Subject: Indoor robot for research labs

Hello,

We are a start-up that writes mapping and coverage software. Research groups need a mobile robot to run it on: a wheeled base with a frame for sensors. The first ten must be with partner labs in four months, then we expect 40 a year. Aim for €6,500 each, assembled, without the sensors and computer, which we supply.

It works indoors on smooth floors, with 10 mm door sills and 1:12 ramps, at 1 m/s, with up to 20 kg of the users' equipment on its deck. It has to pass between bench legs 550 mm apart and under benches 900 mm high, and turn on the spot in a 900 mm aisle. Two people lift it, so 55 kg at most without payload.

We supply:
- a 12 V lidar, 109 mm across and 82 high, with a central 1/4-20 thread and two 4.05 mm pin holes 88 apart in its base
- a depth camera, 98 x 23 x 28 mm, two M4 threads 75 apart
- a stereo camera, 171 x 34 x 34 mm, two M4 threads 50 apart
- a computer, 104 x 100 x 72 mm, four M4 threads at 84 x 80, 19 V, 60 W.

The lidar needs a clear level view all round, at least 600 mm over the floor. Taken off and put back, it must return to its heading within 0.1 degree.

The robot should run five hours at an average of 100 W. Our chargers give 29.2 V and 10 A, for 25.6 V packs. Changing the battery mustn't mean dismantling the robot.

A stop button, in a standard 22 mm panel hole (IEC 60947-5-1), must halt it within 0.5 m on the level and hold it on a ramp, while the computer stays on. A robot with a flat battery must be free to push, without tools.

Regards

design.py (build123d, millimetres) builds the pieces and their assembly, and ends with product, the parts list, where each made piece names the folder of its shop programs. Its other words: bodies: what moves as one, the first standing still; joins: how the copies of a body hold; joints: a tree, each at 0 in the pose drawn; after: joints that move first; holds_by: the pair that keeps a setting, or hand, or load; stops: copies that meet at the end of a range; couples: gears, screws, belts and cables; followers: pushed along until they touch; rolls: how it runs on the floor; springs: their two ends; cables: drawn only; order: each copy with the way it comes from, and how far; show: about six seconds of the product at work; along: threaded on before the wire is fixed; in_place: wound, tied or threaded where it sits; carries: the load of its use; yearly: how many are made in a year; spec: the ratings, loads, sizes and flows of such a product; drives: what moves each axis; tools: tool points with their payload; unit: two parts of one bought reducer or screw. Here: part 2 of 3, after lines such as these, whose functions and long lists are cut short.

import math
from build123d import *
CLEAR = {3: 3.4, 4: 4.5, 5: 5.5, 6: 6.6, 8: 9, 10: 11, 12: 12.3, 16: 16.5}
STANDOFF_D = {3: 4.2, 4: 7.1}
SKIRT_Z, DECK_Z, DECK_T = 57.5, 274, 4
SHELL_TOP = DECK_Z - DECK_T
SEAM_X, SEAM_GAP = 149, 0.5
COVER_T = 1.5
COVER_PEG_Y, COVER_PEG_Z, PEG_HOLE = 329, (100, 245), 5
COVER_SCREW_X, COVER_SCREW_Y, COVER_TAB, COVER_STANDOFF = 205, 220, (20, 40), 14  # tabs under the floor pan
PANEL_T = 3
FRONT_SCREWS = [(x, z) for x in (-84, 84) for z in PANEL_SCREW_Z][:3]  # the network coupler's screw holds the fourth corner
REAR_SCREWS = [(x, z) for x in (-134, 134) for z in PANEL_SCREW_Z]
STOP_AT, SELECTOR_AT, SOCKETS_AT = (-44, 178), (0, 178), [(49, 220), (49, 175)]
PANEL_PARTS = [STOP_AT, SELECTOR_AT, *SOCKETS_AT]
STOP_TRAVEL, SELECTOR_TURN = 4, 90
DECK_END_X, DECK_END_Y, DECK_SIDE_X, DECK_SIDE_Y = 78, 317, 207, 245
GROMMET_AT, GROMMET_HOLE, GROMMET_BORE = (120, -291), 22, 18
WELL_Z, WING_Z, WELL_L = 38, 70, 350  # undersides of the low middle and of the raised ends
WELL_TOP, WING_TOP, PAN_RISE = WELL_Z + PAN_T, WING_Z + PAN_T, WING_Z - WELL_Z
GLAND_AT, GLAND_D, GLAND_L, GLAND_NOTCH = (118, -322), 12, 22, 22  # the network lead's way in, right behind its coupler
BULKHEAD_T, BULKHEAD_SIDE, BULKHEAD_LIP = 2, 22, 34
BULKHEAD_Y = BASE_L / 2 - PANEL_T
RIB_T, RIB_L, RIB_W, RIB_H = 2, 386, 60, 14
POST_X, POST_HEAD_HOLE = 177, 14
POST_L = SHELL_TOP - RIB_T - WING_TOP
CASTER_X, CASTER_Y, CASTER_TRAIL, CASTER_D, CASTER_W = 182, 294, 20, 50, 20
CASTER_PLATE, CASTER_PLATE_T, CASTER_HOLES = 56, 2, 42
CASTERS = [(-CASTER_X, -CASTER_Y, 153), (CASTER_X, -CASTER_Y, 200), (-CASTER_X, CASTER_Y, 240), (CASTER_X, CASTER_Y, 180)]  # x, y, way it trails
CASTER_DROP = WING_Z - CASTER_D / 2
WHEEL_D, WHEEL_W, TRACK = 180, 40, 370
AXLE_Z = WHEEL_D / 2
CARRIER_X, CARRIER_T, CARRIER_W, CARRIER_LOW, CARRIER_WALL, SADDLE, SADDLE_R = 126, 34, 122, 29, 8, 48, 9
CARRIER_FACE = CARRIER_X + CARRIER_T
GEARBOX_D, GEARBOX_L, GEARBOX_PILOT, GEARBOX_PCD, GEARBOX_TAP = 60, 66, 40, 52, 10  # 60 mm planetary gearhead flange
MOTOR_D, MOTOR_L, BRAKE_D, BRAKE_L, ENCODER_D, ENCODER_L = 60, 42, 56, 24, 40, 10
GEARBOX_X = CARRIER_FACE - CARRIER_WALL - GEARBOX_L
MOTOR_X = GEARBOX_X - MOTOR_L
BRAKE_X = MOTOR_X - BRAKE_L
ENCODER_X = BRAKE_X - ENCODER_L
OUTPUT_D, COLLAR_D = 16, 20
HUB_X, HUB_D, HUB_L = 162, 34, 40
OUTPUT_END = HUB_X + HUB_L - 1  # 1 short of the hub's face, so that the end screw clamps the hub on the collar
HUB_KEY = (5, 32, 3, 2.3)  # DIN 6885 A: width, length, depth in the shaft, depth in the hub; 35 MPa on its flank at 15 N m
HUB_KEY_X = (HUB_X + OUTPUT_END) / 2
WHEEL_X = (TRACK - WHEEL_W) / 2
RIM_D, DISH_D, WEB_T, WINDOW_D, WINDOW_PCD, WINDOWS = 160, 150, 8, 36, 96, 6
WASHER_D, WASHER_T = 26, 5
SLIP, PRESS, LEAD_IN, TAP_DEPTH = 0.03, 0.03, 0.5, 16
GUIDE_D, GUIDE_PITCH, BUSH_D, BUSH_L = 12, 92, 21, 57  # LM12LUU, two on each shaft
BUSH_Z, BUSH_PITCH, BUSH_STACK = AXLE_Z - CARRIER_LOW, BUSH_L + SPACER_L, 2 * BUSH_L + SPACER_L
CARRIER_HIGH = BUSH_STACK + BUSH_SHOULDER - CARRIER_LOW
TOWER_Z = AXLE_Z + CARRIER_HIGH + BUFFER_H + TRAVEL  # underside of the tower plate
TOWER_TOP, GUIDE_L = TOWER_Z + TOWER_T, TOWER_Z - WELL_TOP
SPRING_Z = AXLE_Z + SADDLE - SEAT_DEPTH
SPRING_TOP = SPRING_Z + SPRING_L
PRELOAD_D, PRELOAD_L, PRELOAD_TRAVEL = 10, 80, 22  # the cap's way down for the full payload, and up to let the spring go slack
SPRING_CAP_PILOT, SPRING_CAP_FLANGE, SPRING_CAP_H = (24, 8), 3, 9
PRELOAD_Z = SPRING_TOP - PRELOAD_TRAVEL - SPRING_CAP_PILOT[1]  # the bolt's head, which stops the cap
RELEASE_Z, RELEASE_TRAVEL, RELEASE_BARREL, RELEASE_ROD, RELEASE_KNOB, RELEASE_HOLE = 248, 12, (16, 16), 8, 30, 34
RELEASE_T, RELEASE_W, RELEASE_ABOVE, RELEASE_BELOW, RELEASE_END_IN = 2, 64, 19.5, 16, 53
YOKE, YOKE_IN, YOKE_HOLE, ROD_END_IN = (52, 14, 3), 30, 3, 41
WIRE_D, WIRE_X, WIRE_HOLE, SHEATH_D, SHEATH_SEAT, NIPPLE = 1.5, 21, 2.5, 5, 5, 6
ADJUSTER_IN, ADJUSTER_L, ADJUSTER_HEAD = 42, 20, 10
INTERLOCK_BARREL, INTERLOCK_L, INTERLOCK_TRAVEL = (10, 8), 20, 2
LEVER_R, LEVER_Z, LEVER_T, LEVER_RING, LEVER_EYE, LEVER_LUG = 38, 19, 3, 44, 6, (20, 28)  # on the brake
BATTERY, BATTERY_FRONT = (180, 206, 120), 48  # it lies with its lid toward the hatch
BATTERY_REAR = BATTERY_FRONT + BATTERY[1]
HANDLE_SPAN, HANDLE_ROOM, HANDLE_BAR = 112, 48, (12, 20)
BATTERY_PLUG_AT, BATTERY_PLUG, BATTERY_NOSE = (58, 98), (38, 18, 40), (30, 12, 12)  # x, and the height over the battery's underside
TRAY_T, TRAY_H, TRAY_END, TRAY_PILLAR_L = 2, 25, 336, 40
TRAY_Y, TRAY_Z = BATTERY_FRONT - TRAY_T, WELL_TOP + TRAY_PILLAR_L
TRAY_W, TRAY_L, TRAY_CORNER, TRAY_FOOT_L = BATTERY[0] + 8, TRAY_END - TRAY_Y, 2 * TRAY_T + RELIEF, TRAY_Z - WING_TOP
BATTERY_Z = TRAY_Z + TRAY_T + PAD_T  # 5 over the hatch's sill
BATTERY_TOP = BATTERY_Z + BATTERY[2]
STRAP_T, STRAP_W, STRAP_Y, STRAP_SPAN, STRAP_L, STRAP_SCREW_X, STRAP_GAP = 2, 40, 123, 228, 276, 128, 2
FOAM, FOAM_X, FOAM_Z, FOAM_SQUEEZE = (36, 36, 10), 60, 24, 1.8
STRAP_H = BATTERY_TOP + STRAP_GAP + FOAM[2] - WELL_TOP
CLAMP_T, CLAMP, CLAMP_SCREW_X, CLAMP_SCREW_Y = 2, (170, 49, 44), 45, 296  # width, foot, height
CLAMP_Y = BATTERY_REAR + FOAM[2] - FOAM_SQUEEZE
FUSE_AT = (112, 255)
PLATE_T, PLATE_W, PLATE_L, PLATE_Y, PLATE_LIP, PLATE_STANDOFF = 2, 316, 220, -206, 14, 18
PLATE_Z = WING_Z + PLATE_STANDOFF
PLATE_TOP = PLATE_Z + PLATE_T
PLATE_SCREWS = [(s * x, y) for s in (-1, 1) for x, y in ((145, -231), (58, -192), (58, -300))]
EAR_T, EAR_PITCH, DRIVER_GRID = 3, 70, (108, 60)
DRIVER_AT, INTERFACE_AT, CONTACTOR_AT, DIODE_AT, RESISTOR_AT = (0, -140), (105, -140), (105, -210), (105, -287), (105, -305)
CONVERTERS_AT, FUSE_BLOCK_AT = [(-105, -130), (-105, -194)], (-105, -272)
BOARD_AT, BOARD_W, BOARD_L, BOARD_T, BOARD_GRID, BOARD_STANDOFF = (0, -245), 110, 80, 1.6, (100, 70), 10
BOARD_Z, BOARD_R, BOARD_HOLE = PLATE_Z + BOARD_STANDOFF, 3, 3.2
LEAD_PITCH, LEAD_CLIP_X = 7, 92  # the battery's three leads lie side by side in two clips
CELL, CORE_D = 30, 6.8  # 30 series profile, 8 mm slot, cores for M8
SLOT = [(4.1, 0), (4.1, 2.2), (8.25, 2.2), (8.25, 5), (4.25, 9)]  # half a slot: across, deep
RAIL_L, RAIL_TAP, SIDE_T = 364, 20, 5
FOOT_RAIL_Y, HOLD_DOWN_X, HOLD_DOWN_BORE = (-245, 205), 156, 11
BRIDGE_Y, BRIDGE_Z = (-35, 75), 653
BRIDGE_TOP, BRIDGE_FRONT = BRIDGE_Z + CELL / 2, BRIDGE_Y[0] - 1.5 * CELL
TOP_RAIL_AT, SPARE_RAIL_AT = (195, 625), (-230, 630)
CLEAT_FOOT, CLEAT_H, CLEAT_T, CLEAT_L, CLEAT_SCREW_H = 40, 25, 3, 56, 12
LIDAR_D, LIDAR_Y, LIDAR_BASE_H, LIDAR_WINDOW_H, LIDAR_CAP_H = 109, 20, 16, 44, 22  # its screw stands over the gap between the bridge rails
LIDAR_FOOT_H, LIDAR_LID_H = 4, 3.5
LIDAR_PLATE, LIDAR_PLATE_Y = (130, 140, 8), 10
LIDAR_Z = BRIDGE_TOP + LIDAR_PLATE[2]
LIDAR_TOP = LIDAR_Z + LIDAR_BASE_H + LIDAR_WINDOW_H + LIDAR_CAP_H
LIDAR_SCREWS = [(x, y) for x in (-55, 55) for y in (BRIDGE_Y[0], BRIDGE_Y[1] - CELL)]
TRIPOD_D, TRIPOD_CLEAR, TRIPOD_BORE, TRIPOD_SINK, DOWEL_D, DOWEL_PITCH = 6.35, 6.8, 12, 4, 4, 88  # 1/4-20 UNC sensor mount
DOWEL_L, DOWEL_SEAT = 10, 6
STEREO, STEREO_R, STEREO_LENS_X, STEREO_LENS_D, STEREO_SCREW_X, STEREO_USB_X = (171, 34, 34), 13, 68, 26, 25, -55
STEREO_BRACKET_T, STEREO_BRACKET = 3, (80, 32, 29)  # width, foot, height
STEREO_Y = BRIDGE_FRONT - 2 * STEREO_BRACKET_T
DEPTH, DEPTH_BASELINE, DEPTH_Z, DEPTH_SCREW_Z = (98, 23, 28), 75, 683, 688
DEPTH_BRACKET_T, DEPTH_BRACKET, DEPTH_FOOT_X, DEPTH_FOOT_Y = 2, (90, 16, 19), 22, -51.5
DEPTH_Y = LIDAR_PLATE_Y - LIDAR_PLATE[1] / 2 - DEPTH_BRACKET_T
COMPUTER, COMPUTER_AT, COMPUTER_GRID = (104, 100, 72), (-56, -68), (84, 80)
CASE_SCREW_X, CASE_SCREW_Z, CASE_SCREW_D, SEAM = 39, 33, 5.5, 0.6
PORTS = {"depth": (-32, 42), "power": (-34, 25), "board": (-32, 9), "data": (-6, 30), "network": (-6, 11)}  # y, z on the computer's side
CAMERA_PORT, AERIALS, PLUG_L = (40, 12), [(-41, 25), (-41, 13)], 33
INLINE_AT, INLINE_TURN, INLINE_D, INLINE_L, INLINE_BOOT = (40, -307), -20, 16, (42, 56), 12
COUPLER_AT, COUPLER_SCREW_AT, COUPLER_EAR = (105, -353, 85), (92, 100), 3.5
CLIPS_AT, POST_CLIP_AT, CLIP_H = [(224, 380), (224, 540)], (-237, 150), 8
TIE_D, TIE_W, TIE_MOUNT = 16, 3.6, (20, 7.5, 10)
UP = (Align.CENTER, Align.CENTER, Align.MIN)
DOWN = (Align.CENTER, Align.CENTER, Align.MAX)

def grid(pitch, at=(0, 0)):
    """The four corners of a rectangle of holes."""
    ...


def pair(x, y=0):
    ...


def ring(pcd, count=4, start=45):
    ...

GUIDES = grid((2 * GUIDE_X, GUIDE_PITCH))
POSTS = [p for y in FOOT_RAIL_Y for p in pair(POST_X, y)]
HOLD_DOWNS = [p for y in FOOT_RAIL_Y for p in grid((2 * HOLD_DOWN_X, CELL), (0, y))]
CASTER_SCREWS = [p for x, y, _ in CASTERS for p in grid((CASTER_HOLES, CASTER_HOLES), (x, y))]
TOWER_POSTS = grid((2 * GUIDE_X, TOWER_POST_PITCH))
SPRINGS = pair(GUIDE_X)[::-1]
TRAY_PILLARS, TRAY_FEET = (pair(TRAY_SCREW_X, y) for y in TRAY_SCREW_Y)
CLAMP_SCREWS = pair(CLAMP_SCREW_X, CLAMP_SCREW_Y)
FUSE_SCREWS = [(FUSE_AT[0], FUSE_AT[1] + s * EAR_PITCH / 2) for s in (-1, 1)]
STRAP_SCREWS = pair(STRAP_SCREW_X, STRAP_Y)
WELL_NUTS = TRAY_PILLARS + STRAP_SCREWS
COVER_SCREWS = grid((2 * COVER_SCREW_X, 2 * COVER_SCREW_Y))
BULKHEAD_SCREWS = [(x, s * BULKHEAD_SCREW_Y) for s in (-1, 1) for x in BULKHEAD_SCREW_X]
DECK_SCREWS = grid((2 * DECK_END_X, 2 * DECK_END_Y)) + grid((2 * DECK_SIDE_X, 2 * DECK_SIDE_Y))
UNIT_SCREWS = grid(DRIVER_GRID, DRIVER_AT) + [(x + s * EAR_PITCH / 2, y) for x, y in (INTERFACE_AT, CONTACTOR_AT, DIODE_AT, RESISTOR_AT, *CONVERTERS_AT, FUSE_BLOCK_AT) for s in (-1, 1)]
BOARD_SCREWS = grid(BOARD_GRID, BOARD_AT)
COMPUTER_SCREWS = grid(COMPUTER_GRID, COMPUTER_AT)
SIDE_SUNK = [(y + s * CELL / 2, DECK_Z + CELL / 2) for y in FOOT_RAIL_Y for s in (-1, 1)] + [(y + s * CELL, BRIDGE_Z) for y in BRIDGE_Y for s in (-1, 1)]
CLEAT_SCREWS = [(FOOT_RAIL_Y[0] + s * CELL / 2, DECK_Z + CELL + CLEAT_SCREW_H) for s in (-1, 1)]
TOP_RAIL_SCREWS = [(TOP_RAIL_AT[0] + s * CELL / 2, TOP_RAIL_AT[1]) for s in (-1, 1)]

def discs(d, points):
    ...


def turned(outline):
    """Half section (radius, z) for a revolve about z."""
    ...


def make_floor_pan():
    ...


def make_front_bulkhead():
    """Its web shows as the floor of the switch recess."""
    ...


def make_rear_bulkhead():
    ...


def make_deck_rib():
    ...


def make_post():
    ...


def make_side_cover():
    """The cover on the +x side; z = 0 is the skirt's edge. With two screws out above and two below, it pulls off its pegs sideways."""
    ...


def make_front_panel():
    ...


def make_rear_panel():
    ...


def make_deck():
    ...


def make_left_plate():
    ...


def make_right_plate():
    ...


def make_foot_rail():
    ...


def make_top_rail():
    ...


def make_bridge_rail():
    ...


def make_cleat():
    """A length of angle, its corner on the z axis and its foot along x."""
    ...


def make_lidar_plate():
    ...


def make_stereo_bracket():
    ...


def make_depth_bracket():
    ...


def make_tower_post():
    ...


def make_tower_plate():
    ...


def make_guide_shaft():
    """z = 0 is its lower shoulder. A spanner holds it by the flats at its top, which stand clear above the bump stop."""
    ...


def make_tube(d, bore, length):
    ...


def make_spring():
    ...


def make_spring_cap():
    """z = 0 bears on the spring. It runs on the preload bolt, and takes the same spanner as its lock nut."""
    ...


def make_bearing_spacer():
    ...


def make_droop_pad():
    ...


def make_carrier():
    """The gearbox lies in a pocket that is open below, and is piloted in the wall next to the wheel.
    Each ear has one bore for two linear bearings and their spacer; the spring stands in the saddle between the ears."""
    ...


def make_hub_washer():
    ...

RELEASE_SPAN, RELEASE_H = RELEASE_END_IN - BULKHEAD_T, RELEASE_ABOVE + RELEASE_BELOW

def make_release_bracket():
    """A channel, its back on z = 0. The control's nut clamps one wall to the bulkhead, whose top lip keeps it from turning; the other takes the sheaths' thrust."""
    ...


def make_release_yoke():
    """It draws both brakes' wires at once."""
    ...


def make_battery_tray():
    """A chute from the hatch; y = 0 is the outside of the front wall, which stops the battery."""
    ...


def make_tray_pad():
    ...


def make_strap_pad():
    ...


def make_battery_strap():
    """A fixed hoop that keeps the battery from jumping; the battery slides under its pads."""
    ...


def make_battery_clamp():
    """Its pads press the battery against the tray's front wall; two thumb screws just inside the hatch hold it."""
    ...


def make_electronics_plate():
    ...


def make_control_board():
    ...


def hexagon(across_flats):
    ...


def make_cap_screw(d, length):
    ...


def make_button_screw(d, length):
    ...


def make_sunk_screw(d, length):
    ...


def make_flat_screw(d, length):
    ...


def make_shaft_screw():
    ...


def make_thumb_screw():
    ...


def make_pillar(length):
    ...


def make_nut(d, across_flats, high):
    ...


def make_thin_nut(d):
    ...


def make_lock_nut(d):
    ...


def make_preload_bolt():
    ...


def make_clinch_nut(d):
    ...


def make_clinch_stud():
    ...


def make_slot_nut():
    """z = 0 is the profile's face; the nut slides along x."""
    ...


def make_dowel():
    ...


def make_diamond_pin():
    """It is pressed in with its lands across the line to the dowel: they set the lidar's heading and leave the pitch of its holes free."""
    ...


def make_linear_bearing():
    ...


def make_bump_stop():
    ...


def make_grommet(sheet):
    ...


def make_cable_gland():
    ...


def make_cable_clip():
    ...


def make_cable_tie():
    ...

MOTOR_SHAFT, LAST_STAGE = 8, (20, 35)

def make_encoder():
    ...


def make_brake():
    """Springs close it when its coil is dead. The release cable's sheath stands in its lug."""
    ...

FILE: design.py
def make_brake_lever():
    """Its ring lifts the brake's armature on ball ramps while the wire pulls. It has no latch: the brake's springs turn it back."""
    with BuildPart() as lever:
        Cylinder(BRAKE_D / 2 - 1, LEVER_T)
        Box(LEVER_R, LEVER_EYE, LEVER_T, align=(Align.MAX, Align.CENTER, Align.CENTER))
        Hole(LEVER_RING / 2)
        with Locations((-LEVER_R, 0, 0)):
            Box(8, LEVER_EYE, 8)
        extrude(Plane.XZ * discs(WIRE_HOLE, [(-LEVER_R, 0)]), amount=LEVER_EYE, both=True, mode=Mode.SUBTRACT)
    return lever.part


def make_motor_stator():
    with BuildPart() as stator:
        Cylinder(MOTOR_D / 2, MOTOR_L, align=UP)
        chamfer(stator.edges().filter_by(GeomType.CIRCLE), 2)
        with Locations((0, MOTOR_D / 2, MOTOR_L / 2)):
            Box(18, 10, 14)
            with Locations((0, -MOTOR_D / 2, 0)):
                Cylinder(17, MOTOR_L - 10, mode=Mode.SUBTRACT)
        Hole(MOTOR_SHAFT / 2 + 0.05)
    return stator.part


def make_motor_rotor():
    with BuildPart() as rotor:
        with Locations((0, 0, MOTOR_L / 2)):
            Cylinder(16.5, MOTOR_L - 10.2)
        with Locations((0, 0, 3 - ENCODER_L - BRAKE_L)):
            Cylinder(MOTOR_SHAFT / 2, ENCODER_L - 3 + BRAKE_L + MOTOR_L + LAST_STAGE[0] + 8, align=UP)
    return rotor.part


def make_gearbox():
    """Its two output bearings carry the wheel, 33 from the flange."""
    r, pilot, near, far = GEARBOX_D / 2, (GEARBOX_PILOT - SLIP) / 2, *LAST_STAGE
    with BuildPart() as gearbox:
        revolve(turned([
            (MOTOR_SHAFT / 2 + 0.05, 0), (r, 0), (r, GEARBOX_L - 1), (r - 1, GEARBOX_L), (pilot, GEARBOX_L), (pilot, GEARBOX_L + 2.5), (pilot - 0.5, GEARBOX_L + 3),
            (COLLAR_D / 2 + 0.03, GEARBOX_L + 3), (COLLAR_D / 2 + 0.03, far), (20, far), (20, near), (MOTOR_SHAFT / 2 + 0.05, near)]), Axis.Z)
        with Locations(*[(x, y, GEARBOX_L) for x, y in ring(GEARBOX_PCD)]):
            Hole(5 / 2, GEARBOX_TAP)
    return gearbox.part


def key_outline(z, tight=0):
    """The round-ended key on the floor of its seat."""
    width, length, depth, _ = HUB_KEY
    with BuildSketch(Plane.ZX.offset(OUTPUT_D / 2 - depth)) as sketch:
        with Locations((z, 0)):
            SlotOverall(length - tight, width - tight)
    return sketch.sketch


def make_wheel_key():
    with BuildPart() as key:
        extrude(key_outline(0), amount=HUB_KEY[0])
    return key.part


def make_gearbox_output():
    r, bore, collar, end, near, far = (OUTPUT_D - SLIP) / 2, MOTOR_SHAFT / 2 + 0.05, HUB_X - GEARBOX_X, OUTPUT_END - GEARBOX_X, *LAST_STAGE
    with BuildPart() as output:
        revolve(turned([
            (0, near + 8.1), (bore, near + 8.1), (bore, near + 0.1), (19.5, near + 0.1), (19.5, far - 0.1), (COLLAR_D / 2, far - 0.1), (COLLAR_D / 2, collar),
            (r, collar), (r, end - LEAD_IN), (r - LEAD_IN, end), (0, end)]), Axis.Z)
        extrude(key_outline(HUB_KEY_X - GEARBOX_X, PRESS), amount=HUB_KEY[0], mode=Mode.SUBTRACT)
        with Locations((0, 0, end)):
            Hole(6 / 2, TAP_DEPTH)
    return output.part


def make_wheel_hub():
    c, bore, near, far = LEAD_IN, OUTPUT_D / 2, HUB_X - WHEEL_X, HUB_X + HUB_L - WHEEL_X
    inner, outer = (WHEEL_W - WEB_T) / 2, (WHEEL_W + WEB_T) / 2
    with BuildPart() as hub:
        revolve(turned([
            (bore, near + c), (bore + c, near), (HUB_D / 2, near), (HUB_D / 2, inner), (DISH_D / 2, inner), (DISH_D / 2, 0), (RIM_D / 2, 0),
            (RIM_D / 2, WHEEL_W), (DISH_D / 2, WHEEL_W), (DISH_D / 2, outer), (HUB_D / 2, outer), (HUB_D / 2, far), (bore + c, far), (bore, far - c)]), Axis.Z)
        with Locations((0, 0, near)):
            Box(HUB_KEY[0], bore + HUB_KEY[3], HUB_L, align=(Align.CENTER, Align.MIN, Align.MIN), mode=Mode.SUBTRACT)
        with PolarLocations(WINDOW_PCD / 2, WINDOWS):
            Hole(WINDOW_D / 2)
    return hub.part


def make_tyre():
    with BuildPart() as tyre:
        add(make_tube(WHEEL_D, RIM_D, WHEEL_W))
        fillet(tyre.edges().filter_by(GeomType.CIRCLE).sort_by(SortBy.RADIUS)[-2:], 5)
    return tyre.part


def make_caster_plate():
    with BuildPart() as plate:
        with BuildSketch():
            RectangleRounded(CASTER_PLATE, CASTER_PLATE, 7)
            with GridLocations(CASTER_HOLES, CASTER_HOLES, 2, 2):
                Circle(CLEAR[6] / 2, mode=Mode.SUBTRACT)
        extrude(amount=-CASTER_PLATE_T)
        revolve(turned([(0, -1), (18, -1), (18, -6), (16, -8), (5, -8), (5, -12.1), (8, -12.1), (8, -14), (0, -14)]), Axis.Z)
    return plate.part


def make_caster_fork():
    """It trails along +x."""
    inside, axle = CASTER_W / 2 + 1, (CASTER_TRAIL, -CASTER_DROP)
    with BuildPart() as fork:
        with BuildSketch(Plane.XZ):
            Polygon((-15, -10), (-15, -16), (CASTER_TRAIL - 1, -CASTER_DROP - 15), (CASTER_TRAIL + 10, -CASTER_DROP - 7), (CASTER_TRAIL, -10), align=None)
            fillet(vertices().sort_by(Axis.Y)[:2], 7)
        extrude(amount=inside + 2, both=True)
        with Locations((0, 0, -12)):
            Box(100, 2 * inside, 100, align=DOWN, mode=Mode.SUBTRACT)
            Cylinder(20, 3.95, align=UP)
        Hole(5.05)
        extrude(Plane.XZ * discs(6, [axle]), amount=inside + 2, both=True)
        for side in (Plane.XZ.offset(inside + 2), Plane.XZ.offset(-inside - 6)):
            extrude(side * discs(10, [axle]), amount=4)
        for side in (Plane.XZ.offset(inside + 4), Plane.XZ.offset(-inside - 6)):
            extrude(side * Pos(axle) * hexagon(4), amount=2, mode=Mode.SUBTRACT)
    return fork.part


def make_caster_wheel():
    r, w = CASTER_D / 2, CASTER_W / 2
    half = [(3.05, w + 0.9), (7, w + 0.9), (8, w - 4), (16, w - 4), (17, w - 1), (19, w - 1), (19, w), (r, w)]
    with BuildPart() as wheel:
        revolve(turned(half + [(x, -z) for x, z in half[::-1]]), Axis.Z)
        fillet(wheel.edges().filter_by(GeomType.CIRCLE).sort_by(SortBy.RADIUS)[-2:], 4)
    return wheel.part


# ================================================================ bought: electrics; each has sockets on its top
SOCKET_H = 6
DRIVER_BODY, CONVERTER_BODY, FUSE_BODY, FUSE_BLOCK_BODY, INTERFACE_BODY, CONTACTOR_BODY = (96, 76, 30), (58, 54, 22), (56, 24, 20), (58, 64, 24), (58, 84, 28), (46, 44, 54)
MODULE_BODY = (50, 16, 15)
DRIVER_PINS = {"plus": (36, -28), "minus": (18, -28), "bus": (-2, -28), "link": (-26, -28), "left motor": (37, 28), "left encoder": (11, 28), "right encoder": (-11, 28), "right motor": (-37, 28)}
CONVERTER_PINS = {"in": (-18, -20), "plus": (18, -20), "minus": (18, 20)}
FUSE_PINS = {"in": (19, 0), "out": (-19, 0)}
DIODE_PINS, RESISTOR_PINS = {"anode": (-15, 0), "cathode": (15, 0)}, {"bus": (-15, 0), "board": (15, 0)}
FUSE_BLOCK_PINS = {"plus": (19, -24), "minus": (19, 24), "computer": (-21, 14), "lidar": (-21, -4), "board": (-21, -22)}
INTERFACE_PINS = {"lidar": (21, -34), "power": (-14, 32), "network": (16, 32)}
CONTACTOR_PINS = {"in": (15, 15), "in tap": (15, 0), "in diode": (15, -15), "out": (-15, 15), "out tap": (-15, 0), "out diode": (-15, -15), "coil": (0, 8)}  # three lugs on each pole
BATTERY_PINS = {"charge": -12, "minus": 0, "plus": 12}  # across the plug


def make_unit(body, pins, holes):
    """A cased unit on a mounting flange."""
    with BuildPart() as unit:
        Box(*body, align=UP)
        fillet(unit.edges().filter_by(Axis.Z), 2)
        with BuildSketch():
            RectangleRounded(2 * holes[-1][0] + 12, 2 * holes[-1][1] + 16, 4)
            with Locations(*holes):
                Circle(CLEAR[4] / 2, mode=Mode.SUBTRACT)
        extrude(amount=EAR_T)
        with Locations(*[(x, y, body[2]) for x, y in pins.values()]):
            Box(12, 9, SOCKET_H, align=UP)
    return unit.part


def make_finned_unit(body, pins, holes, fins):
    with BuildPart() as unit:
        add(make_unit(body, pins, holes))
        with Locations((0, 0, body[2])):
            with GridLocations(1, 5, 1, fins):
                Box(body[0] - 6, 2, SOCKET_H, align=UP)
    return unit.part


def make_fuse_block():
    with BuildPart() as block:
        add(make_unit(FUSE_BLOCK_BODY, FUSE_BLOCK_PINS, pair(EAR_PITCH / 2)))
        with Locations(*[(-2, y, FUSE_BLOCK_BODY[2]) for x, y in FUSE_BLOCK_PINS.values() if x < 0]):
            Box(19, 5, 9, align=UP)
    return block.part


def make_battery():
    """z = 0 is its base. Its lid has the carrying handle and a shrouded socket."""
    w, deep, high = BATTERY
    with BuildPart() as battery:
        Box(w, high, deep, align=UP)
        fillet(battery.edges().filter_by(Axis.Z), 6)
        chamfer(battery.faces().sort_by(Axis.Z)[0].edges(), 3)
        with BuildSketch(Plane.XZ):
            with Locations((0, deep)):
                RectangleRounded(HANDLE_SPAN + 2 * HANDLE_BAR[0], 2 * (HANDLE_ROOM + HANDLE_BAR[0]), 8 + HANDLE_BAR[0])
                RectangleRounded(HANDLE_SPAN, 2 * HANDLE_ROOM, 8, mode=Mode.SUBTRACT)
        extrude(amount=HANDLE_BAR[1] / 2, both=True)
        with Locations((BATTERY_PLUG_AT[0], high / 2 - BATTERY_PLUG_AT[1], deep)):
            Box(BATTERY_NOSE[0], BATTERY_NOSE[1] - PRESS, BATTERY_NOSE[2], align=DOWN, mode=Mode.SUBTRACT)
    return battery.part


def make_battery_plug():
    with BuildPart() as plug:
        Box(*BATTERY_PLUG, align=UP)
        fillet(plug.edges().filter_by(Axis.Z), 2)
        Box(*BATTERY_NOSE, align=DOWN)
    return plug.part


# ================================================================ bought: panel parts; z = 0 is the panel's face
BARREL_L, SWITCH_L, BEZEL_D, BEZEL_H, CAP_D, CAP_RING_H = 16, 44, 30, 5, 27, 2


def make_panel_body(bore):
    """Bezel with its locating tab, M22 x 1 barrel and contact housing."""
    with BuildPart() as body:
        revolve(turned([(0, -SWITCH_L), (10, -SWITCH_L), (10, -BARREL_L), (11, -BARREL_L), (11, 0), (BEZEL_D / 2, 0), (BEZEL_D / 2, BEZEL_H - 1), (BEZEL_D / 2 - 1, BEZEL_H), (0, BEZEL_H)]), Axis.Z)
        with Locations((0, -BEZEL_D / 2, 0)):
            Box(4, 7, 2, align=UP)
        with Locations((0, 0, BEZEL_H)):
            Hole(bore / 2, 16)
    return body.part


def make_stop_button():
    with BuildPart() as button:
        with BuildSketch(Plane.XY.offset(BEZEL_H + STOP_TRAVEL)) as knob:
            Circle(16.5)
            with PolarLocations(10.5, 3, start_angle=15):
                Circle(9)
            with Locations(ring(22, 1, 65)[0]):
                Circle(9)
            fillet([v for v in knob.vertices() if abs(Vector(v).length - 16.5) < 0.01], 3)
        extrude(amount=11)
        fillet(button.faces().sort_by(Axis.Z)[-1].edges(), 2)
        with Locations((0, 0, BEZEL_H + STOP_TRAVEL)):
            Cylinder(6, 16, align=DOWN)
            with Locations((0, 0, 11)):
                Hole(10.5, 1)
    return button.part


def make_selector_ring():
    with BuildPart() as bezel:
        add(make_tube(BEZEL_D - 1, 25, 7))
        chamfer(bezel.edges().filter_by(GeomType.CIRCLE).group_by(Axis.Z)[-1].sort_by(SortBy.RADIUS)[-1], 1)
    return bezel.part


def make_selector_knob():
    with BuildPart() as knob:
        with Locations((0, 0, BEZEL_H + 0.05)):
            Cylinder(12.4, 8, align=UP)
            with Locations((0, 0, 7.5)):
                Box(28, 7, 11, align=UP)
        fillet(knob.faces().sort_by(Axis.Z)[-1].edges(), 1.5)
        with Locations(*[(x, y, knob.part.bounding_box().max.Z) for x, y in pair(11)]):  # an index line at each end of the grip
            Box(7, 1.2, 1, mode=Mode.SUBTRACT)
        with Locations((0, 0, BEZEL_H + 1)):
            Cylinder(6, 16, align=DOWN)
    return knob.part


def make_socket_cap():
    with BuildPart() as cap:
        with Locations((0, 0, BEZEL_H)):
            Cylinder(CAP_D / 2, 9, align=UP)
        fillet(cap.edges().sort_by(Axis.Z)[-1], 2)
        with BuildSketch(Plane.YZ):  # hinge strap and lifting tab
            Polygon((-18, 11), (-13, 9), (15.5, BEZEL_H + CAP_RING_H), (15.5, 0.5), (20, 0.5), (20, 10), (12, 16), (-18, 16), align=None)
        extrude(amount=4.5, both=True)
        with Locations((0, 0, BEZEL_H)):
            Cylinder(7.6, 5, align=DOWN)
    return cap.part


# ================================================================ bought: brake release
def make_release_control():
    (d, length), bore = RELEASE_BARREL, RELEASE_ROD / 2 + 0.05
    with BuildPart() as control:
        revolve(turned([(bore, -length), (d / 2, -length), (d / 2, 0), (11, 0), (11, 5), (10, 6), (bore, 6)]), Axis.Z)
    return control.part


def make_release_knob():
    """Its rod locks in the control, home or drawn, until the button in the knob's middle is pressed."""
    r, rod = RELEASE_KNOB / 2, RELEASE_ROD / 2
    with BuildPart() as knob:
        revolve(turned([(0, -ROD_END_IN), (2.5, -ROD_END_IN), (2.5, -YOKE_IN), (rod, -YOKE_IN), (rod, 6), (6, 6), (6, 16), (r, 19), (r, 27), (5, 27), (5, 30), (0, 30)]), Axis.Z)
        fillet(knob.edges().filter_by(GeomType.CIRCLE).sort_by(SortBy.RADIUS)[-2:], 2.5)
    return knob.part


def make_interlock_switch():
    d, length = INTERLOCK_BARREL
    with BuildPart() as switch:
        Box(16, 14, INTERLOCK_L, align=DOWN)
        Cylinder(d / 2, length, align=UP)
        with Locations((0, 0, length)):
            Hole(2.55, 12)
    return switch.part


def make_interlock_plunger():
    """Pressed in by the end of the release rod."""
    with BuildPart() as plunger:
        with Locations((0, 0, RELEASE_END_IN - ROD_END_IN)):
            Cylinder(2.5, 14, align=DOWN)
        chamfer(plunger.edges().sort_by(Axis.Z)[-1], LEAD_IN)
    return plunger.part


def make_cable_adjuster():
    """z = 0 is the end of its M6 thread; the sheath stands in its head."""
    with BuildPart() as adjuster:
        Cylinder(6 / 2, ADJUSTER_L, align=UP)
        extrude(Plane.XY.offset(ADJUSTER_L) * hexagon(8), amount=ADJUSTER_HEAD)
        with Locations((0, 0, ADJUSTER_L + ADJUSTER_HEAD)):
            CounterBoreHole(WIRE_HOLE / 2, SHEATH_D / 2 + 0.1, SHEATH_SEAT)
    return adjuster.part


# ================================================================ bought: sensors, computer and plugs
def lidar_seam(z):
    r = LIDAR_D / 2
    return turned([(r - SEAM, z), (r + 1, z), (r + 1, z + SEAM), (r - SEAM, z + SEAM)])


def make_lidar_base():
    with BuildPart() as base:
        Cylinder(LIDAR_D / 2, LIDAR_BASE_H, align=UP)
        chamfer(base.edges().filter_by(GeomType.CIRCLE), 1)
        revolve(lidar_seam(LIDAR_FOOT_H), Axis.Z, mode=Mode.SUBTRACT)
        extrude(Plane.XZ * discs(11, [(0, LIDAR_BASE_H / 2)]), amount=-LIDAR_D / 2 - 10)  # cable gland
        Cylinder(TRIPOD_D / 2, 10, align=UP, mode=Mode.SUBTRACT)
        extrude(discs(DOWEL_D + 0.05, pair(DOWEL_PITCH / 2)), amount=5, mode=Mode.SUBTRACT)
    return base.part


def make_lidar_window():
    with BuildPart() as window:
        Cylinder(LIDAR_D / 2 - 1, LIDAR_WINDOW_H, align=UP)
    return window.part


def make_lidar_cap():
    with BuildPart() as cap:
        Cylinder(LIDAR_D / 2, LIDAR_CAP_H, align=UP)
        fillet(cap.edges().sort_by(Axis.Z)[-1], 2.5)
        revolve(lidar_seam(LIDAR_CAP_H - LIDAR_LID_H), Axis.Z, mode=Mode.SUBTRACT)
    return cap.part


def make_spheroid(radius, half_length):
    with BuildPart() as spheroid:
        with BuildSketch(Plane.XZ):
            Ellipse(radius, half_length)
            split(bisect_by=Plane.YZ)
        revolve(axis=Axis.Z)
    return spheroid.part


def make_duck():
    """It looks along -y."""
    forms = [((0, 2, 9), (0, 0, 80), 20.5, 14.5), ((0, -6, 33), (0, 0, 100), 12.5, 13.5), ((0, 18, 16), (-50, 0, 0), 7, 13),
             ((0, -16, 33.5), (-14, 0, 70), 8, 3.4), ((0, -15, 29), (16, 0, 110), 7.4, 3),
             *(((s * 19.5, 3, 14.5), (0, s * 32, 90 + s * 90), 5.5, 10) for s in (-1, 1)),
             *(((s * 7.5, -13.3, 38), (0, 0, 90), 1.8, 2.6) for s in (-1, 1))]  # body, head, tail, beak, wings, eyes
    with BuildPart() as duck:
        for at, turn, radius, half_length in forms:
            with Locations(Location(at, turn)):
                add(make_spheroid(radius, half_length))
        split(bisect_by=Plane.XY)
    return duck.part


STEREO_LENSES = [(-STEREO_LENS_X, 0), (0, 0), (STEREO_LENS_X, 0)]


def make_stereo_camera():
    """z = 0 is its back, y is up."""
    w, deep, high = STEREO
    with BuildPart() as camera:
        with BuildSketch():
            RectangleRounded(w, high, STEREO_R)
        extrude(amount=deep)
        fillet(camera.faces().sort_by(Axis.Z)[-1].edges(), 1.5)
        with BuildSketch(Plane.XY.offset(deep)):
            with Locations(*STEREO_LENSES):
                Circle(STEREO_LENS_D / 2)
            with Locations((STEREO_LENS_X / 2, 0)):
                SlotOverall(31, 20)
        extrude(amount=-2, mode=Mode.SUBTRACT)
        with BuildSketch(Plane.XY.offset(deep - 2)):  # dot projector and flood lamp
            with Locations((STEREO_LENS_X / 2 - 8, 0)):
                Circle(2.5)
            with Locations((STEREO_LENS_X / 2 + 4, 0)):
                Rectangle(7, 8)
        extrude(amount=1)
        with Locations((STEREO_USB_X, -high / 2 - 1.5, 0)):  # USB socket
            Box(12, 7, 10, align=UP)
        extrude(discs(4, pair(STEREO_SCREW_X)), amount=7, mode=Mode.SUBTRACT)
    return camera.part


def make_stereo_lens():
    r = STEREO_LENS_D / 2
    with BuildPart() as lens:
        revolve(turned([(0, 0), (r, 0), (r, 2.5), (9, 2.5), (8, 1), (6.5, 1), (6, 2), (4, 2), (3.5, 0.8), (0, 1.6)]), Axis.Z)
    return lens.part


def make_depth_camera():
    w, deep, high = DEPTH
    with BuildPart() as camera:
        with BuildSketch():
            RectangleRounded(w, high, 4)
        extrude(amount=deep)
        fillet(camera.faces().sort_by(Axis.Z)[-1].edges(), 1.5)
        with BuildSketch(Plane.XY.offset(deep)):
            with Locations(*pair(DEPTH_BASELINE / 2, 4), (0, 4)):
                Circle(3)
            with Locations((DEPTH_BASELINE / 4, -1)):  # flood lamp, and two emitters over it
                RectangleRounded(13, 4, 1)
            with Locations(*[(DEPTH_BASELINE / 4 + x, y) for x, y in pair(3.5, 5.5)]):
                Circle(2.2)
            with GridLocations(w - 9, high - 9, 2, 2):  # the front plate's four screw heads
                Circle(2)
                Circle(2 - SEAM, mode=Mode.SUBTRACT)
        extrude(amount=-1, mode=Mode.SUBTRACT)
        with Locations((w / 2, -7, 9)):  # USB socket
            Box(10, 8, 12)
        extrude(discs(4, pair(DEPTH_BASELINE / 2, DEPTH_SCREW_Z - DEPTH_Z)), amount=8, mode=Mode.SUBTRACT)
    return camera.part


NOSE = (12, 4.5, 8)


def make_computer():
    w, deep, high = COMPUTER
    with BuildPart() as computer:
        Box(*COMPUTER, align=UP)
        fillet(computer.edges().filter_by(Axis.Z), 1.5)
        with BuildSketch(Plane.XY.offset(high)):  # ribs and the two notches of the lid
            with GridLocations(1, 5.5, 1, 17):
                Rectangle(w - 5, 3)
            with Locations((0, -deep / 2), (0, deep / 2)):
                Rectangle(6, 5)
        extrude(amount=-2.5, mode=Mode.SUBTRACT)
        with BuildSketch(Plane.XY.offset(high - 22), Plane.XY.offset(high - 52)):  # seams between its three shells
            Rectangle(w + 2, deep + 2)
            RectangleRounded(w - 1.2, deep - 1.2, 1, mode=Mode.SUBTRACT)
        extrude(amount=SEAM, mode=Mode.SUBTRACT)
        with BuildSketch(Plane.XZ.offset(deep / 2)):  # the two sunk screw heads in its middle shell
            with Locations(*pair(CASE_SCREW_X, CASE_SCREW_Z)):
                Circle(CASE_SCREW_D / 2 + SEAM)
                Circle(CASE_SCREW_D / 2, mode=Mode.SUBTRACT)
                RegularPolygon(1, 6, major_radius=False)
        extrude(amount=-1.5, mode=Mode.SUBTRACT)
        for x, ports in ((w / 2 - NOSE[2], PORTS.values()), (-w / 2, [CAMERA_PORT])):
            with BuildSketch(Plane.YZ.offset(x)):
                with Locations(*ports):
                    Rectangle(NOSE[0], NOSE[1] - PRESS)
            extrude(amount=NOSE[2], mode=Mode.SUBTRACT)
        extrude(discs(4, grid(COMPUTER_GRID)), amount=6.5, mode=Mode.SUBTRACT)
    return computer.part


def make_aerial_socket():
    with BuildPart() as socket:
        revolve(turned([(0, 0), (4, 0), (4, 8), (5, 8), (5, 16), (4.5, 17), (3, 17), (3, 13), (0, 13)]), Axis.Z)
        extrude(hexagon(10), amount=3)
    return socket.part


def grooves(r, places, width=1):
    """Half sections of the grooves round a boot or a sleeve; r is the radius of the first, and each place is (z, change of radius)."""
    with BuildSketch(Plane.XZ) as sketch:
        with Locations(*[(r + more, z) for z, more in places]):
            Rectangle(5, width, align=(Align.MIN, Align.CENTER))
    return sketch.sketch


def make_plug(body):
    with BuildPart() as plug:
        Box(*body, align=UP)
        fillet(plug.edges().filter_by(Axis.Z), 2)
        Box(*NOSE, align=DOWN)
        with Locations((0, 0, body[2])):
            Cone(3.8, 3, 9, align=UP)
        revolve(grooves(3, [(body[2] + 2 + 2.5 * k, -0.2 * k) for k in range(3)]), Axis.Z, mode=Mode.SUBTRACT)
    return plug.part

def make_inline_plug():
    r, length = INLINE_D / 2, INLINE_L[0]
    with BuildPart() as plug:
        revolve(turned([(0, -length), (4, -length), (6.5, -25), (r + 0.6, -24), (r + 0.6, 0), (0, 0)]), Axis.Z)
        Box(2 * INLINE_D, INLINE_D, length, align=DOWN, mode=Mode.INTERSECT)  # spanner flats
        revolve(grooves(5.3, [(-27.5 - 2.5 * k, -0.35 * k) for k in range(6)]), Axis.Z, mode=Mode.SUBTRACT)  # ribs of the boot
        revolve(grooves(r - SEAM, [(-14, 0)], SEAM), Axis.Z, mode=Mode.SUBTRACT)  # seam of the back shell
    return plug.part


def make_inline_socket():
    length = INLINE_L[1] - INLINE_BOOT
    with BuildPart() as socket:
        revolve(turned([(0, 0), (6.5, 0), (6.5, 20), (7, 20), (7, 33), (4.5, 34), (4.5, length), (0, length)]), Axis.Z)
        extrude(Plane.XY.offset(17) * hexagon(INLINE_D), amount=6)
    return socket.part


def make_inline_boot():
    with BuildPart() as boot:
        Cone(3.6, 3, INLINE_BOOT, align=UP)
    return boot.part


def make_network_coupler():
    with BuildPart() as coupler:
        Box(17, 16, 32, align=UP)
        Box(12, 11, 51, align=UP)
        with Locations((0, 0, 51)):  # the collar of the upper plug's boot
            Box(13.5, 12.5, 3, align=DOWN)
        fillet(coupler.edges().filter_by(Axis.Z), 1.5)
        extrude(Plane.XZ * discs(8, [(-3.5, 43)]), amount=2.5, both=True)  # the hood over its latch
        with BuildSketch(Plane.XZ.offset(-8)):
            with Locations((COUPLER_SCREW_AT[0] - COUPLER_AT[0], COUPLER_SCREW_AT[1] - COUPLER_AT[2])):
                SlotCenterPoint((4, 0), (8, 0), 9)
                Circle(CLEAR[4] / 2, mode=Mode.SUBTRACT)
        extrude(amount=COUPLER_EAR)
    return coupler.part


def make_network_plug():
    with BuildPart() as plug:
        Box(9, 9, 14, align=DOWN)
        fillet(plug.edges().filter_by(Axis.Z), 2.5)
    return plug.part


# ================================================================ places
def facing(at, way, x_dir=None):
    """A place whose z points along way."""
    return Location(Plane(at, x_dir=x_dir or ((0, 1, 0) if abs(way[0]) == 1 else (1, 0, 0)), z_dir=way))


X, Y, Z = (1, 0, 0), (0, 1, 0), (0, 0, 1)
NX, NY, NZ = (-1, 0, 0), (0, -1, 0), (0, 0, -1)
HALVES = [Rot(0, 0, 0), Rot(0, 0, 180)]  # left then right, or front then rear
DRIVES = [half * facing((0, 0, AXLE_Z), X) for half in HALVES]
SWIVELS = [Location((x, y, WING_Z), (0, 0, turn)) for x, y, turn in CASTERS]
INLINE = Location((*INLINE_AT, DECK_Z + INLINE_D / 2), (0, 0, INLINE_TURN)) * facing((0, 0, 0), X)


def on_top(points, z):
    return [Pos(x, y, z) for x, y in points]


def below(points, z):
    return [facing((x, y, z), NZ) for x, y in points]


def on_axle(x, points=((0, 0),)):
    return [drive * Pos(u, v, x) for drive in DRIVES for u, v in points]


def on_panel(point, out=0):
    return facing((point[0], -BULKHEAD_Y - out, point[1]), NY)


def on_release(deep, points=((0, 0),), inward=False):
    """So deep behind the rear bulkhead's outer face; z points out of the robot, or inward."""
    return [facing((x, BULKHEAD_Y - deep, RELEASE_Z + z), NY if inward else Y) for x, z in points]


def on_sides(points, x, way=1):
    """On the left gantry plate, then on the right one."""
    return [facing((s * x, y, z), (s * way, 0, 0)) for s in (1, -1) for y, z in points]


def on_computer(port, side):
    return facing((COMPUTER_AT[0] + side * COMPUTER[0] / 2, COMPUTER_AT[1] + port[0], DECK_Z + port[1]), (side, 0, 0))


if __name__ == "__main__":
    def copies(make, places, *sizes):
        """One piece, built once, at each of the places."""
        part = make(*sizes)
        return [place * part for place in places]

    pegs = [(s * COVER_PEG_Y, z) for s in (-1, 1) for z in COVER_PEG_Z]
    panel_screws = [half * on_panel(p) for half, points in zip(HALVES, (FRONT_SCREWS, REAR_SCREWS)) for p in points]
    inside = Pos(0, 0, -BULKHEAD_T) * Rot(180, 0, 0)
    stereo = facing((0, STEREO_Y, BRIDGE_Z), NY)
    stereo_nuts = pair(STEREO_SCREW_X, BRIDGE_Y[0] - CELL)
    clips = [*(facing((-RAIL_L / 2, y, z), X) for y, z in CLIPS_AT), facing((STEREO_USB_X, BRIDGE_Y[0] + CELL / 2, BRIDGE_TOP - CELL), NZ), facing((POST_X - CELL / 2, *POST_CLIP_AT), NX, Z),
             Pos(LEAD_CLIP_X, STRAP_Y, WELL_TOP + STRAP_H + STRAP_T), *below([(LEAD_CLIP_X, 0), (0, 0)], TOWER_Z)]
    bearings = [Pos(x, y, BUSH_Z + up) for x, y in GUIDES[::-1] for up in (BUSH_PITCH, 0)]
    wires = pair(WIRE_X)[::-1]
    lever_nipples = [p * facing((-LEVER_R, -LEVER_EYE / 2, 0), NY) for p in on_axle(BRAKE_X + LEVER_Z)]
    ears = pair(EAR_PITCH / 2)
    assembly = Compound(children=[
        Pos(0, 0, WELL_Z) * make_floor_pan(),  # Floor pan-1
        *copies(make_clinch_nut, below(WELL_NUTS, WELL_Z) + below(TRAY_FEET, WING_Z), 5),  # Pan nut
        *copies(make_clinch_nut, below(FUSE_SCREWS, WING_Z), 4),  # Fuse nut
        *copies(make_tube, on_top(PLATE_SCREWS, WING_Z), STANDOFF_D[4], 4, PLATE_STANDOFF),  # Plate standoff
        *copies(make_tube, below(COVER_SCREWS, WING_TOP), STANDOFF_D[4], 4, COVER_STANDOFF),  # Cover standoff
        *copies(make_caster_plate, on_top([c[:2] for c in CASTERS], WING_Z)),  # Caster plate
        *copies(make_caster_fork, SWIVELS),  # Caster fork
        *copies(make_caster_wheel, [s * facing((CASTER_TRAIL, 0, -CASTER_DROP), Y) for s in SWIVELS]),  # Caster wheel
        *copies(make_button_screw, on_top(CASTER_SCREWS, WING_TOP), 6, 14),  # Caster screw
        *copies(make_lock_nut, below(CASTER_SCREWS, WING_Z - CASTER_PLATE_T), 6),  # Caster nut

        *copies(make_guide_shaft, on_top(GUIDES[::-1], WELL_TOP)),  # Guide shaft
        *copies(make_shaft_screw, below(GUIDES, WELL_Z) + on_top(GUIDES, TOWER_TOP)),  # Shaft screw
        *copies(make_droop_pad, on_top(GUIDES[::-1], WELL_TOP)),  # Droop pad
        *copies(make_tower_post, on_top(TOWER_POSTS, WELL_TOP + GUIDE_L / 2)),  # Tower post
        Pos(0, 0, TOWER_Z) * make_tower_plate(),  # Tower plate-1
        *copies(make_cap_screw, on_top(TOWER_POSTS, TOWER_TOP), 8, 20),  # Tower screw
        *copies(make_spring, on_top(SPRINGS, SPRING_Z)),  # Spring
        *copies(make_preload_bolt, below(SPRINGS, PRELOAD_Z)),  # Preload bolt
        *copies(make_thin_nut, below(SPRINGS, TOWER_Z) + on_top(SPRINGS, TOWER_TOP), PRELOAD_D),  # Tower nut
        *copies(make_spring_cap, on_top(SPRINGS, SPRING_TOP)),  # Spring cap
        *copies(make_thin_nut, on_top(SPRINGS, SPRING_TOP + SPRING_CAP_H), PRELOAD_D),  # Lock nut
        *copies(make_carrier, on_axle(CARRIER_X)),  # Carrier
        *copies(make_linear_bearing, bearings),  # Linear bearing
        *copies(make_bearing_spacer, on_top(GUIDES[::-1], BUSH_Z + BUSH_L)),  # Bearing spacer
        *copies(make_bump_stop, on_top(GUIDES[::-1], AXLE_Z + CARRIER_HIGH)),  # Bump stop
        *copies(make_encoder, on_axle(ENCODER_X)),  # Encoder
        *copies(make_brake, on_axle(BRAKE_X)),  # Brake
        *copies(make_brake_lever, on_axle(BRAKE_X + LEVER_Z)),  # Brake lever
        *copies(make_motor_stator, on_axle(MOTOR_X)),  # Motor stator
        *copies(make_motor_rotor, on_axle(MOTOR_X)),  # Motor rotor
        *copies(make_gearbox, on_axle(GEARBOX_X)),  # Gearbox
        *copies(make_gearbox_output, on_axle(GEARBOX_X)),  # Gearbox output
        *copies(make_cap_screw, on_axle(CARRIER_FACE, ring(GEARBOX_PCD)), 5, 16),  # Gearbox screw
        *copies(make_wheel_key, on_axle(HUB_KEY_X)),  # Wheel key
        *copies(make_wheel_hub, on_axle(WHEEL_X)),  # Wheel hub
        *copies(make_tyre, on_axle(WHEEL_X)),  # Tyre
        *copies(make_hub_washer, on_axle(HUB_X + HUB_L)),  # Hub washer
        *copies(make_sunk_screw, on_axle(HUB_X + HUB_L + WASHER_T), 6, 20),  # Hub screw

        *copies(make_pillar, on_top(TRAY_PILLARS, WELL_TOP), TRAY_PILLAR_L),  # Tray pillar
        *copies(make_pillar, on_top(TRAY_FEET, WING_TOP), TRAY_FOOT_L),  # Tray foot
        Pos(0, TRAY_Y, TRAY_Z) * make_battery_tray(),  # Battery tray-1
        *copies(make_clinch_nut, below(CLAMP_SCREWS, TRAY_Z), 5),  # Tray nut
        *copies(make_button_screw, on_top(TRAY_PILLARS + TRAY_FEET, TRAY_Z + TRAY_T), 5, 6),  # Tray screw
        *copies(make_button_screw, on_top(STRAP_SCREWS, WELL_TOP + STRAP_T), 5, 8),  # Battery screw
        Pos(0, TRAY_Y, TRAY_Z + TRAY_T) * make_tray_pad(),  # Tray pad-1
        facing((0, BATTERY_FRONT, BATTERY_Z + BATTERY[2] / 2), Y) * make_battery(),  # Battery-1
        facing((BATTERY_PLUG_AT[0], BATTERY_REAR, BATTERY_Z + BATTERY_PLUG_AT[1]), Y) * make_battery_plug(),  # Battery plug-1
        *copies(make_strap_pad, on_top(pair(FOAM_X, STRAP_Y), BATTERY_TOP + STRAP_GAP) + [facing((x, CLAMP_Y, z), NY) for x, z in pair(FOAM_X, BATTERY_Z + FOAM_Z)]),  # Strap pad
        Pos(0, STRAP_Y, WELL_TOP) * make_battery_strap(),  # Battery strap-1
        Pos(0, CLAMP_Y, BATTERY_Z) * make_battery_clamp(),  # Battery clamp-1
        *copies(make_thumb_screw, on_top(CLAMP_SCREWS, BATTERY_Z + CLAMP_T)),  # Thumb screw
        Location((*FUSE_AT, WING_TOP), (0, 0, 90)) * make_unit(FUSE_BODY, FUSE_PINS, ears),  # Main fuse-1
        *copies(make_button_screw, on_top(FUSE_SCREWS, WING_TOP + EAR_T), 4, 10),  # Fuse screw
        Pos(0, PLATE_Y, PLATE_Z) * make_electronics_plate(),  # Electronics plate-1
        *copies(make_button_screw, on_top(PLATE_SCREWS, PLATE_TOP), 4, 8),  # Plate screw
        *copies(make_clinch_nut, below(UNIT_SCREWS, PLATE_Z), 4),  # Unit nut
        *copies(make_button_screw, on_top(UNIT_SCREWS, PLATE_TOP + EAR_T), 4, 8),  # Unit screw
        Pos(*DRIVER_AT, PLATE_TOP) * make_finned_unit(DRIVER_BODY, DRIVER_PINS, grid(DRIVER_GRID), 8),  # Motor driver-1
        Pos(*CONTACTOR_AT, PLATE_TOP) * make_unit(CONTACTOR_BODY, CONTACTOR_PINS, ears),  # Contactor-1
        Pos(*DIODE_AT, PLATE_TOP) * make_unit(MODULE_BODY, DIODE_PINS, ears),  # Return diode-1
        Pos(*RESISTOR_AT, PLATE_TOP) * make_unit(MODULE_BODY, RESISTOR_PINS, ears),  # Precharge resistor-1
        Pos(*FUSE_BLOCK_AT, PLATE_TOP) * make_fuse_block(),  # Fuse block-1
        Pos(*CONVERTERS_AT[0], PLATE_TOP) * make_finned_unit(CONVERTER_BODY, CONVERTER_PINS, ears, 5),  # Computer converter-1
        Pos(*CONVERTERS_AT[1], PLATE_TOP) * make_finned_unit(CONVERTER_BODY, CONVERTER_PINS, ears, 5),  # Lidar converter-1
        Pos(*INTERFACE_AT, PLATE_TOP) * make_unit(INTERFACE_BODY, INTERFACE_PINS, ears),  # Lidar interface-1
        *copies(make_tube, on_top(BOARD_SCREWS, PLATE_Z), STANDOFF_D[3], 3, BOARD_STANDOFF),  # Board standoff
        Pos(*BOARD_AT, BOARD_Z) * make_control_board(),  # Control board-1
        *copies(make_button_screw, on_top(BOARD_SCREWS, BOARD_Z + BOARD_T), 3, 6),  # Board screw

        *copies(make_post, on_top(POSTS, WING_TOP + POST_L / 2)),  # Post
        *copies(make_flat_screw, below(POSTS, WING_Z) + on_top(POSTS, SHELL_TOP) + below(TOWER_POSTS, WELL_Z), 8, 16),  # Post screw
        *copies(make_deck_rib, [Pos(0, y, SHELL_TOP) for y in FOOT_RAIL_Y]),  # Deck rib
        *copies(make_clinch_nut, below(HOLD_DOWNS, SHELL_TOP - RIB_T), 6),  # Rib nut
        Pos(0, -BULKHEAD_Y, WING_TOP) * make_front_bulkhead(),  # Front bulkhead-1
        HALVES[1] * Pos(0, -BULKHEAD_Y, WING_TOP) * make_rear_bulkhead(),  # Rear bulkhead-1
        *copies(make_clinch_nut, on_top(BULKHEAD_SCREWS, WING_TOP + BULKHEAD_T), 5),  # Bulkhead nut
        *copies(make_button_screw, below(BULKHEAD_SCREWS, WING_Z), 5, 8),  # Bulkhead screw
        *copies(make_clinch_nut, [p * inside for p in panel_screws], 6),  # Panel nut
        *copies(make_clinch_nut, [half * p for half in HALVES for p in below(pair(DECK_END_X, -DECK_END_Y), SHELL_TOP - BULKHEAD_T)], 5),  # Deck end nut
        on_panel(COUPLER_SCREW_AT) * inside * make_clinch_nut(4),  # Coupler nut-1
        on_panel(STOP_AT) * make_panel_body(12.1),  # Stop switch-1
        on_panel(STOP_AT) * make_stop_button(),  # Stop button-1
        on_panel(SELECTOR_AT) * make_panel_body(12.1),  # Selector switch-1
        on_panel(SELECTOR_AT, BEZEL_H) * make_selector_ring(),  # Selector ring-1
        on_panel(SELECTOR_AT) * Rot(0, 0, SELECTOR_TURN / 2) * make_selector_knob(),  # Selector knob-1
        on_panel(SOCKETS_AT[0]) * make_panel_body(15),  # Data socket-1
        on_panel(SOCKETS_AT[1]) * make_panel_body(15),  # Charge socket-1
        *copies(make_socket_cap, [on_panel(p) for p in SOCKETS_AT]),  # Socket cap
        *copies(make_tube, [on_panel(p, BEZEL_H) for p in SOCKETS_AT], BEZEL_D - 1, CAP_D, CAP_RING_H),  # Cap ring
        *copies(make_nut, [on_panel(p, -BULKHEAD_T - 5) for p in PANEL_PARTS], 22, 27, 5),  # Barrel nut
        facing((*GLAND_AT, WING_TOP), NZ) * make_cable_gland(),  # Cable gland-1
        Pos(*GLAND_AT, WING_TOP + BULKHEAD_T) * make_thin_nut(GLAND_D),  # Gland nut-1
        facing((0, BULKHEAD_Y - BULKHEAD_T - RELEASE_SPAN / 2, RELEASE_Z + RELEASE_ABOVE), NZ) * make_release_bracket(),  # Release bracket-1
        *copies(make_release_control, on_release(0)),  # Release control
        *copies(make_release_knob, on_release(0)),  # Release knob
        *copies(make_thin_nut, on_release(BULKHEAD_T + RELEASE_T, inward=True), RELEASE_BARREL[0]),  # Release nut
        *copies(make_release_yoke, on_release(YOKE_IN, inward=True)),  # Release yoke
        *copies(make_lock_nut, on_release(YOKE_IN + YOKE[2], inward=True), 5),  # Yoke nut
        *copies(make_interlock_switch, on_release(RELEASE_END_IN)),  # Interlock switch
        *copies(make_interlock_plunger, on_release(RELEASE_END_IN)),  # Interlock plunger
        *copies(make_thin_nut, on_release(RELEASE_END_IN - RELEASE_T), INTERLOCK_BARREL[0]),  # Interlock nut
        *copies(make_cable_adjuster, on_release(ADJUSTER_IN, wires, inward=True)),  # Cable adjuster
        *copies(make_thin_nut, on_release(RELEASE_END_IN, wires, inward=True) + on_release(RELEASE_END_IN - RELEASE_T, wires), 6),  # Adjuster nut
        *copies(make_tube, on_release(YOKE_IN, wires) + lever_nipples, NIPPLE, WIRE_D + 0.1, NIPPLE),  # Wire nipple
        *copies(make_side_cover, [half * Pos(0, 0, SKIRT_Z) for half in HALVES]),  # Side cover
        *copies(make_clinch_stud, on_sides(pegs, SEAM_X + COVER_T, -1)),  # Cover peg
        *copies(make_clinch_nut, below(DECK_SCREWS[:3:-1], SHELL_TOP - COVER_T), 5),  # Deck side nut
        *copies(make_button_screw, below(COVER_SCREWS, SKIRT_Z), 4, 8),  # Cover screw
        on_panel((0, 0)) * make_front_panel(),  # Front panel-1
        HALVES[1] * on_panel((0, 0)) * make_rear_panel(),  # Rear panel-1
        *copies(make_flat_screw, [p * Pos(0, 0, PANEL_T) for p in panel_screws], 6, 10),  # Panel screw
        Pos(0, 0, SHELL_TOP) * make_deck(),  # Deck-1
        *copies(make_sunk_screw, on_top(DECK_SCREWS, DECK_Z), 5, 10),  # Deck screw
        Pos(*GROMMET_AT, SHELL_TOP) * make_grommet(DECK_T),  # Deck grommet-1
        Pos(*COMPUTER_AT, DECK_Z) * make_computer(),  # Computer-1
        *copies(make_button_screw, below(COMPUTER_SCREWS, SHELL_TOP), 4, 10),  # Computer screw
        *copies(make_aerial_socket, [on_computer(p, -1) for p in AERIALS]),  # Aerial socket
        *copies(make_plug, [on_computer(p, 1) for p in PORTS.values()], (16, 10, PLUG_L - 9)),  # Plug
        on_computer(CAMERA_PORT, -1) * make_plug((14, 8, 6)),  # Camera plug-1

        *copies(make_foot_rail, [facing((0, y, DECK_Z + CELL / 2), X) for y in FOOT_RAIL_Y]),  # Foot rail
        *copies(make_bridge_rail, [Pos(0, y, BRIDGE_Z) * half * facing((0, 0, 0), X) for half, y in zip(HALVES, BRIDGE_Y)]),  # Bridge rail
        facing((0, *TOP_RAIL_AT), X) * make_top_rail(),  # Top rail-1
        facing((RAIL_L / 2, 0, DECK_Z), X) * make_left_plate(),  # Left plate-1
        facing((-RAIL_L / 2, 0, DECK_Z), X) * make_right_plate(),  # Right plate-1
        *copies(make_sunk_screw, on_sides(SIDE_SUNK, RAIL_L / 2 + SIDE_T), 8, 20),  # Rail screw
        *copies(make_cap_screw, on_sides(TOP_RAIL_SCREWS, RAIL_L / 2 + SIDE_T), 8, 20),  # Top rail screw
        *copies(make_cleat, [facing((s * RAIL_L / 2, FOOT_RAIL_Y[0], DECK_Z + CELL), (0, s, 0), (-s, 0, 0)) for s in (1, -1)]),  # Cleat
        *copies(make_cap_screw, on_sides(CLEAT_SCREWS, RAIL_L / 2 + SIDE_T), 8, 16),  # Cleat screw
        *copies(make_nut, on_sides(CLEAT_SCREWS, RAIL_L / 2 - CLEAT_T, -1), 8, 13, 6.8),  # Cleat nut
        *copies(make_button_screw, on_top(HOLD_DOWNS[:4], DECK_Z + CELL + CLEAT_T), 6, 45),  # Front foot screw
        *copies(make_cap_screw, on_top(HOLD_DOWNS[4:], DECK_Z + CELL - SLOT[-1][1]), 6, 35),  # Rear foot screw
        *copies(make_slot_nut, on_top(LIDAR_SCREWS, BRIDGE_TOP) + below(stereo_nuts, BRIDGE_TOP - CELL)),  # Slot nut
        *copies(make_cable_clip, clips),  # Cable clip
        Pos(*GROMMET_AT, SHELL_TOP - RIB_H + TIE_MOUNT[2] / 2) * make_cable_tie(),  # Cable tie-1
        Pos(0, LIDAR_PLATE_Y, BRIDGE_TOP) * make_lidar_plate(),  # Lidar plate-1
        *copies(make_sunk_screw, on_top(LIDAR_SCREWS, LIDAR_Z), 5, 16),  # Lidar plate screw
        Pos(-DOWEL_PITCH / 2, LIDAR_Y, LIDAR_Z - DOWEL_SEAT) * make_dowel(),  # Dowel-1
        Pos(DOWEL_PITCH / 2, LIDAR_Y, LIDAR_Z - DOWEL_SEAT) * make_diamond_pin(),  # Diamond pin-1
        facing((0, LIDAR_Y, BRIDGE_TOP + TRIPOD_SINK), NZ) * make_button_screw(TRIPOD_D, 12.7),  # Lidar screw-1
        Pos(0, LIDAR_Y, LIDAR_Z) * make_lidar_base(),  # Lidar base-1
        Pos(0, LIDAR_Y, LIDAR_Z + LIDAR_BASE_H) * make_lidar_window(),  # Lidar window-1
        Pos(0, LIDAR_Y, LIDAR_TOP - LIDAR_CAP_H) * make_lidar_cap(),  # Lidar cap-1
        Location((0, LIDAR_Y, LIDAR_TOP), (0, 0, -10)) * make_duck(),  # Duck-1
        Pos(0, STEREO_Y, BRIDGE_TOP - CELL - STEREO_BRACKET_T) * make_stereo_bracket(),  # Stereo bracket-1
        *copies(make_button_screw, below(stereo_nuts, BRIDGE_TOP - CELL - STEREO_BRACKET_T), 5, 10),  # Stereo bracket screw
        stereo * make_stereo_camera(),  # Stereo camera-1
        *copies(make_stereo_lens, [stereo * Pos(x, y, STEREO[1] - 2) for x, y in STEREO_LENSES]),  # Stereo lens
        Pos(0, DEPTH_Y, LIDAR_Z) * make_depth_bracket(),  # Depth bracket-1
        *copies(make_button_screw, on_top(pair(DEPTH_FOOT_X, DEPTH_FOOT_Y), LIDAR_Z + DEPTH_BRACKET_T), 4, 8),  # Depth bracket screw
        facing((0, DEPTH_Y, DEPTH_Z), NY) * make_depth_camera(),  # Depth camera-1
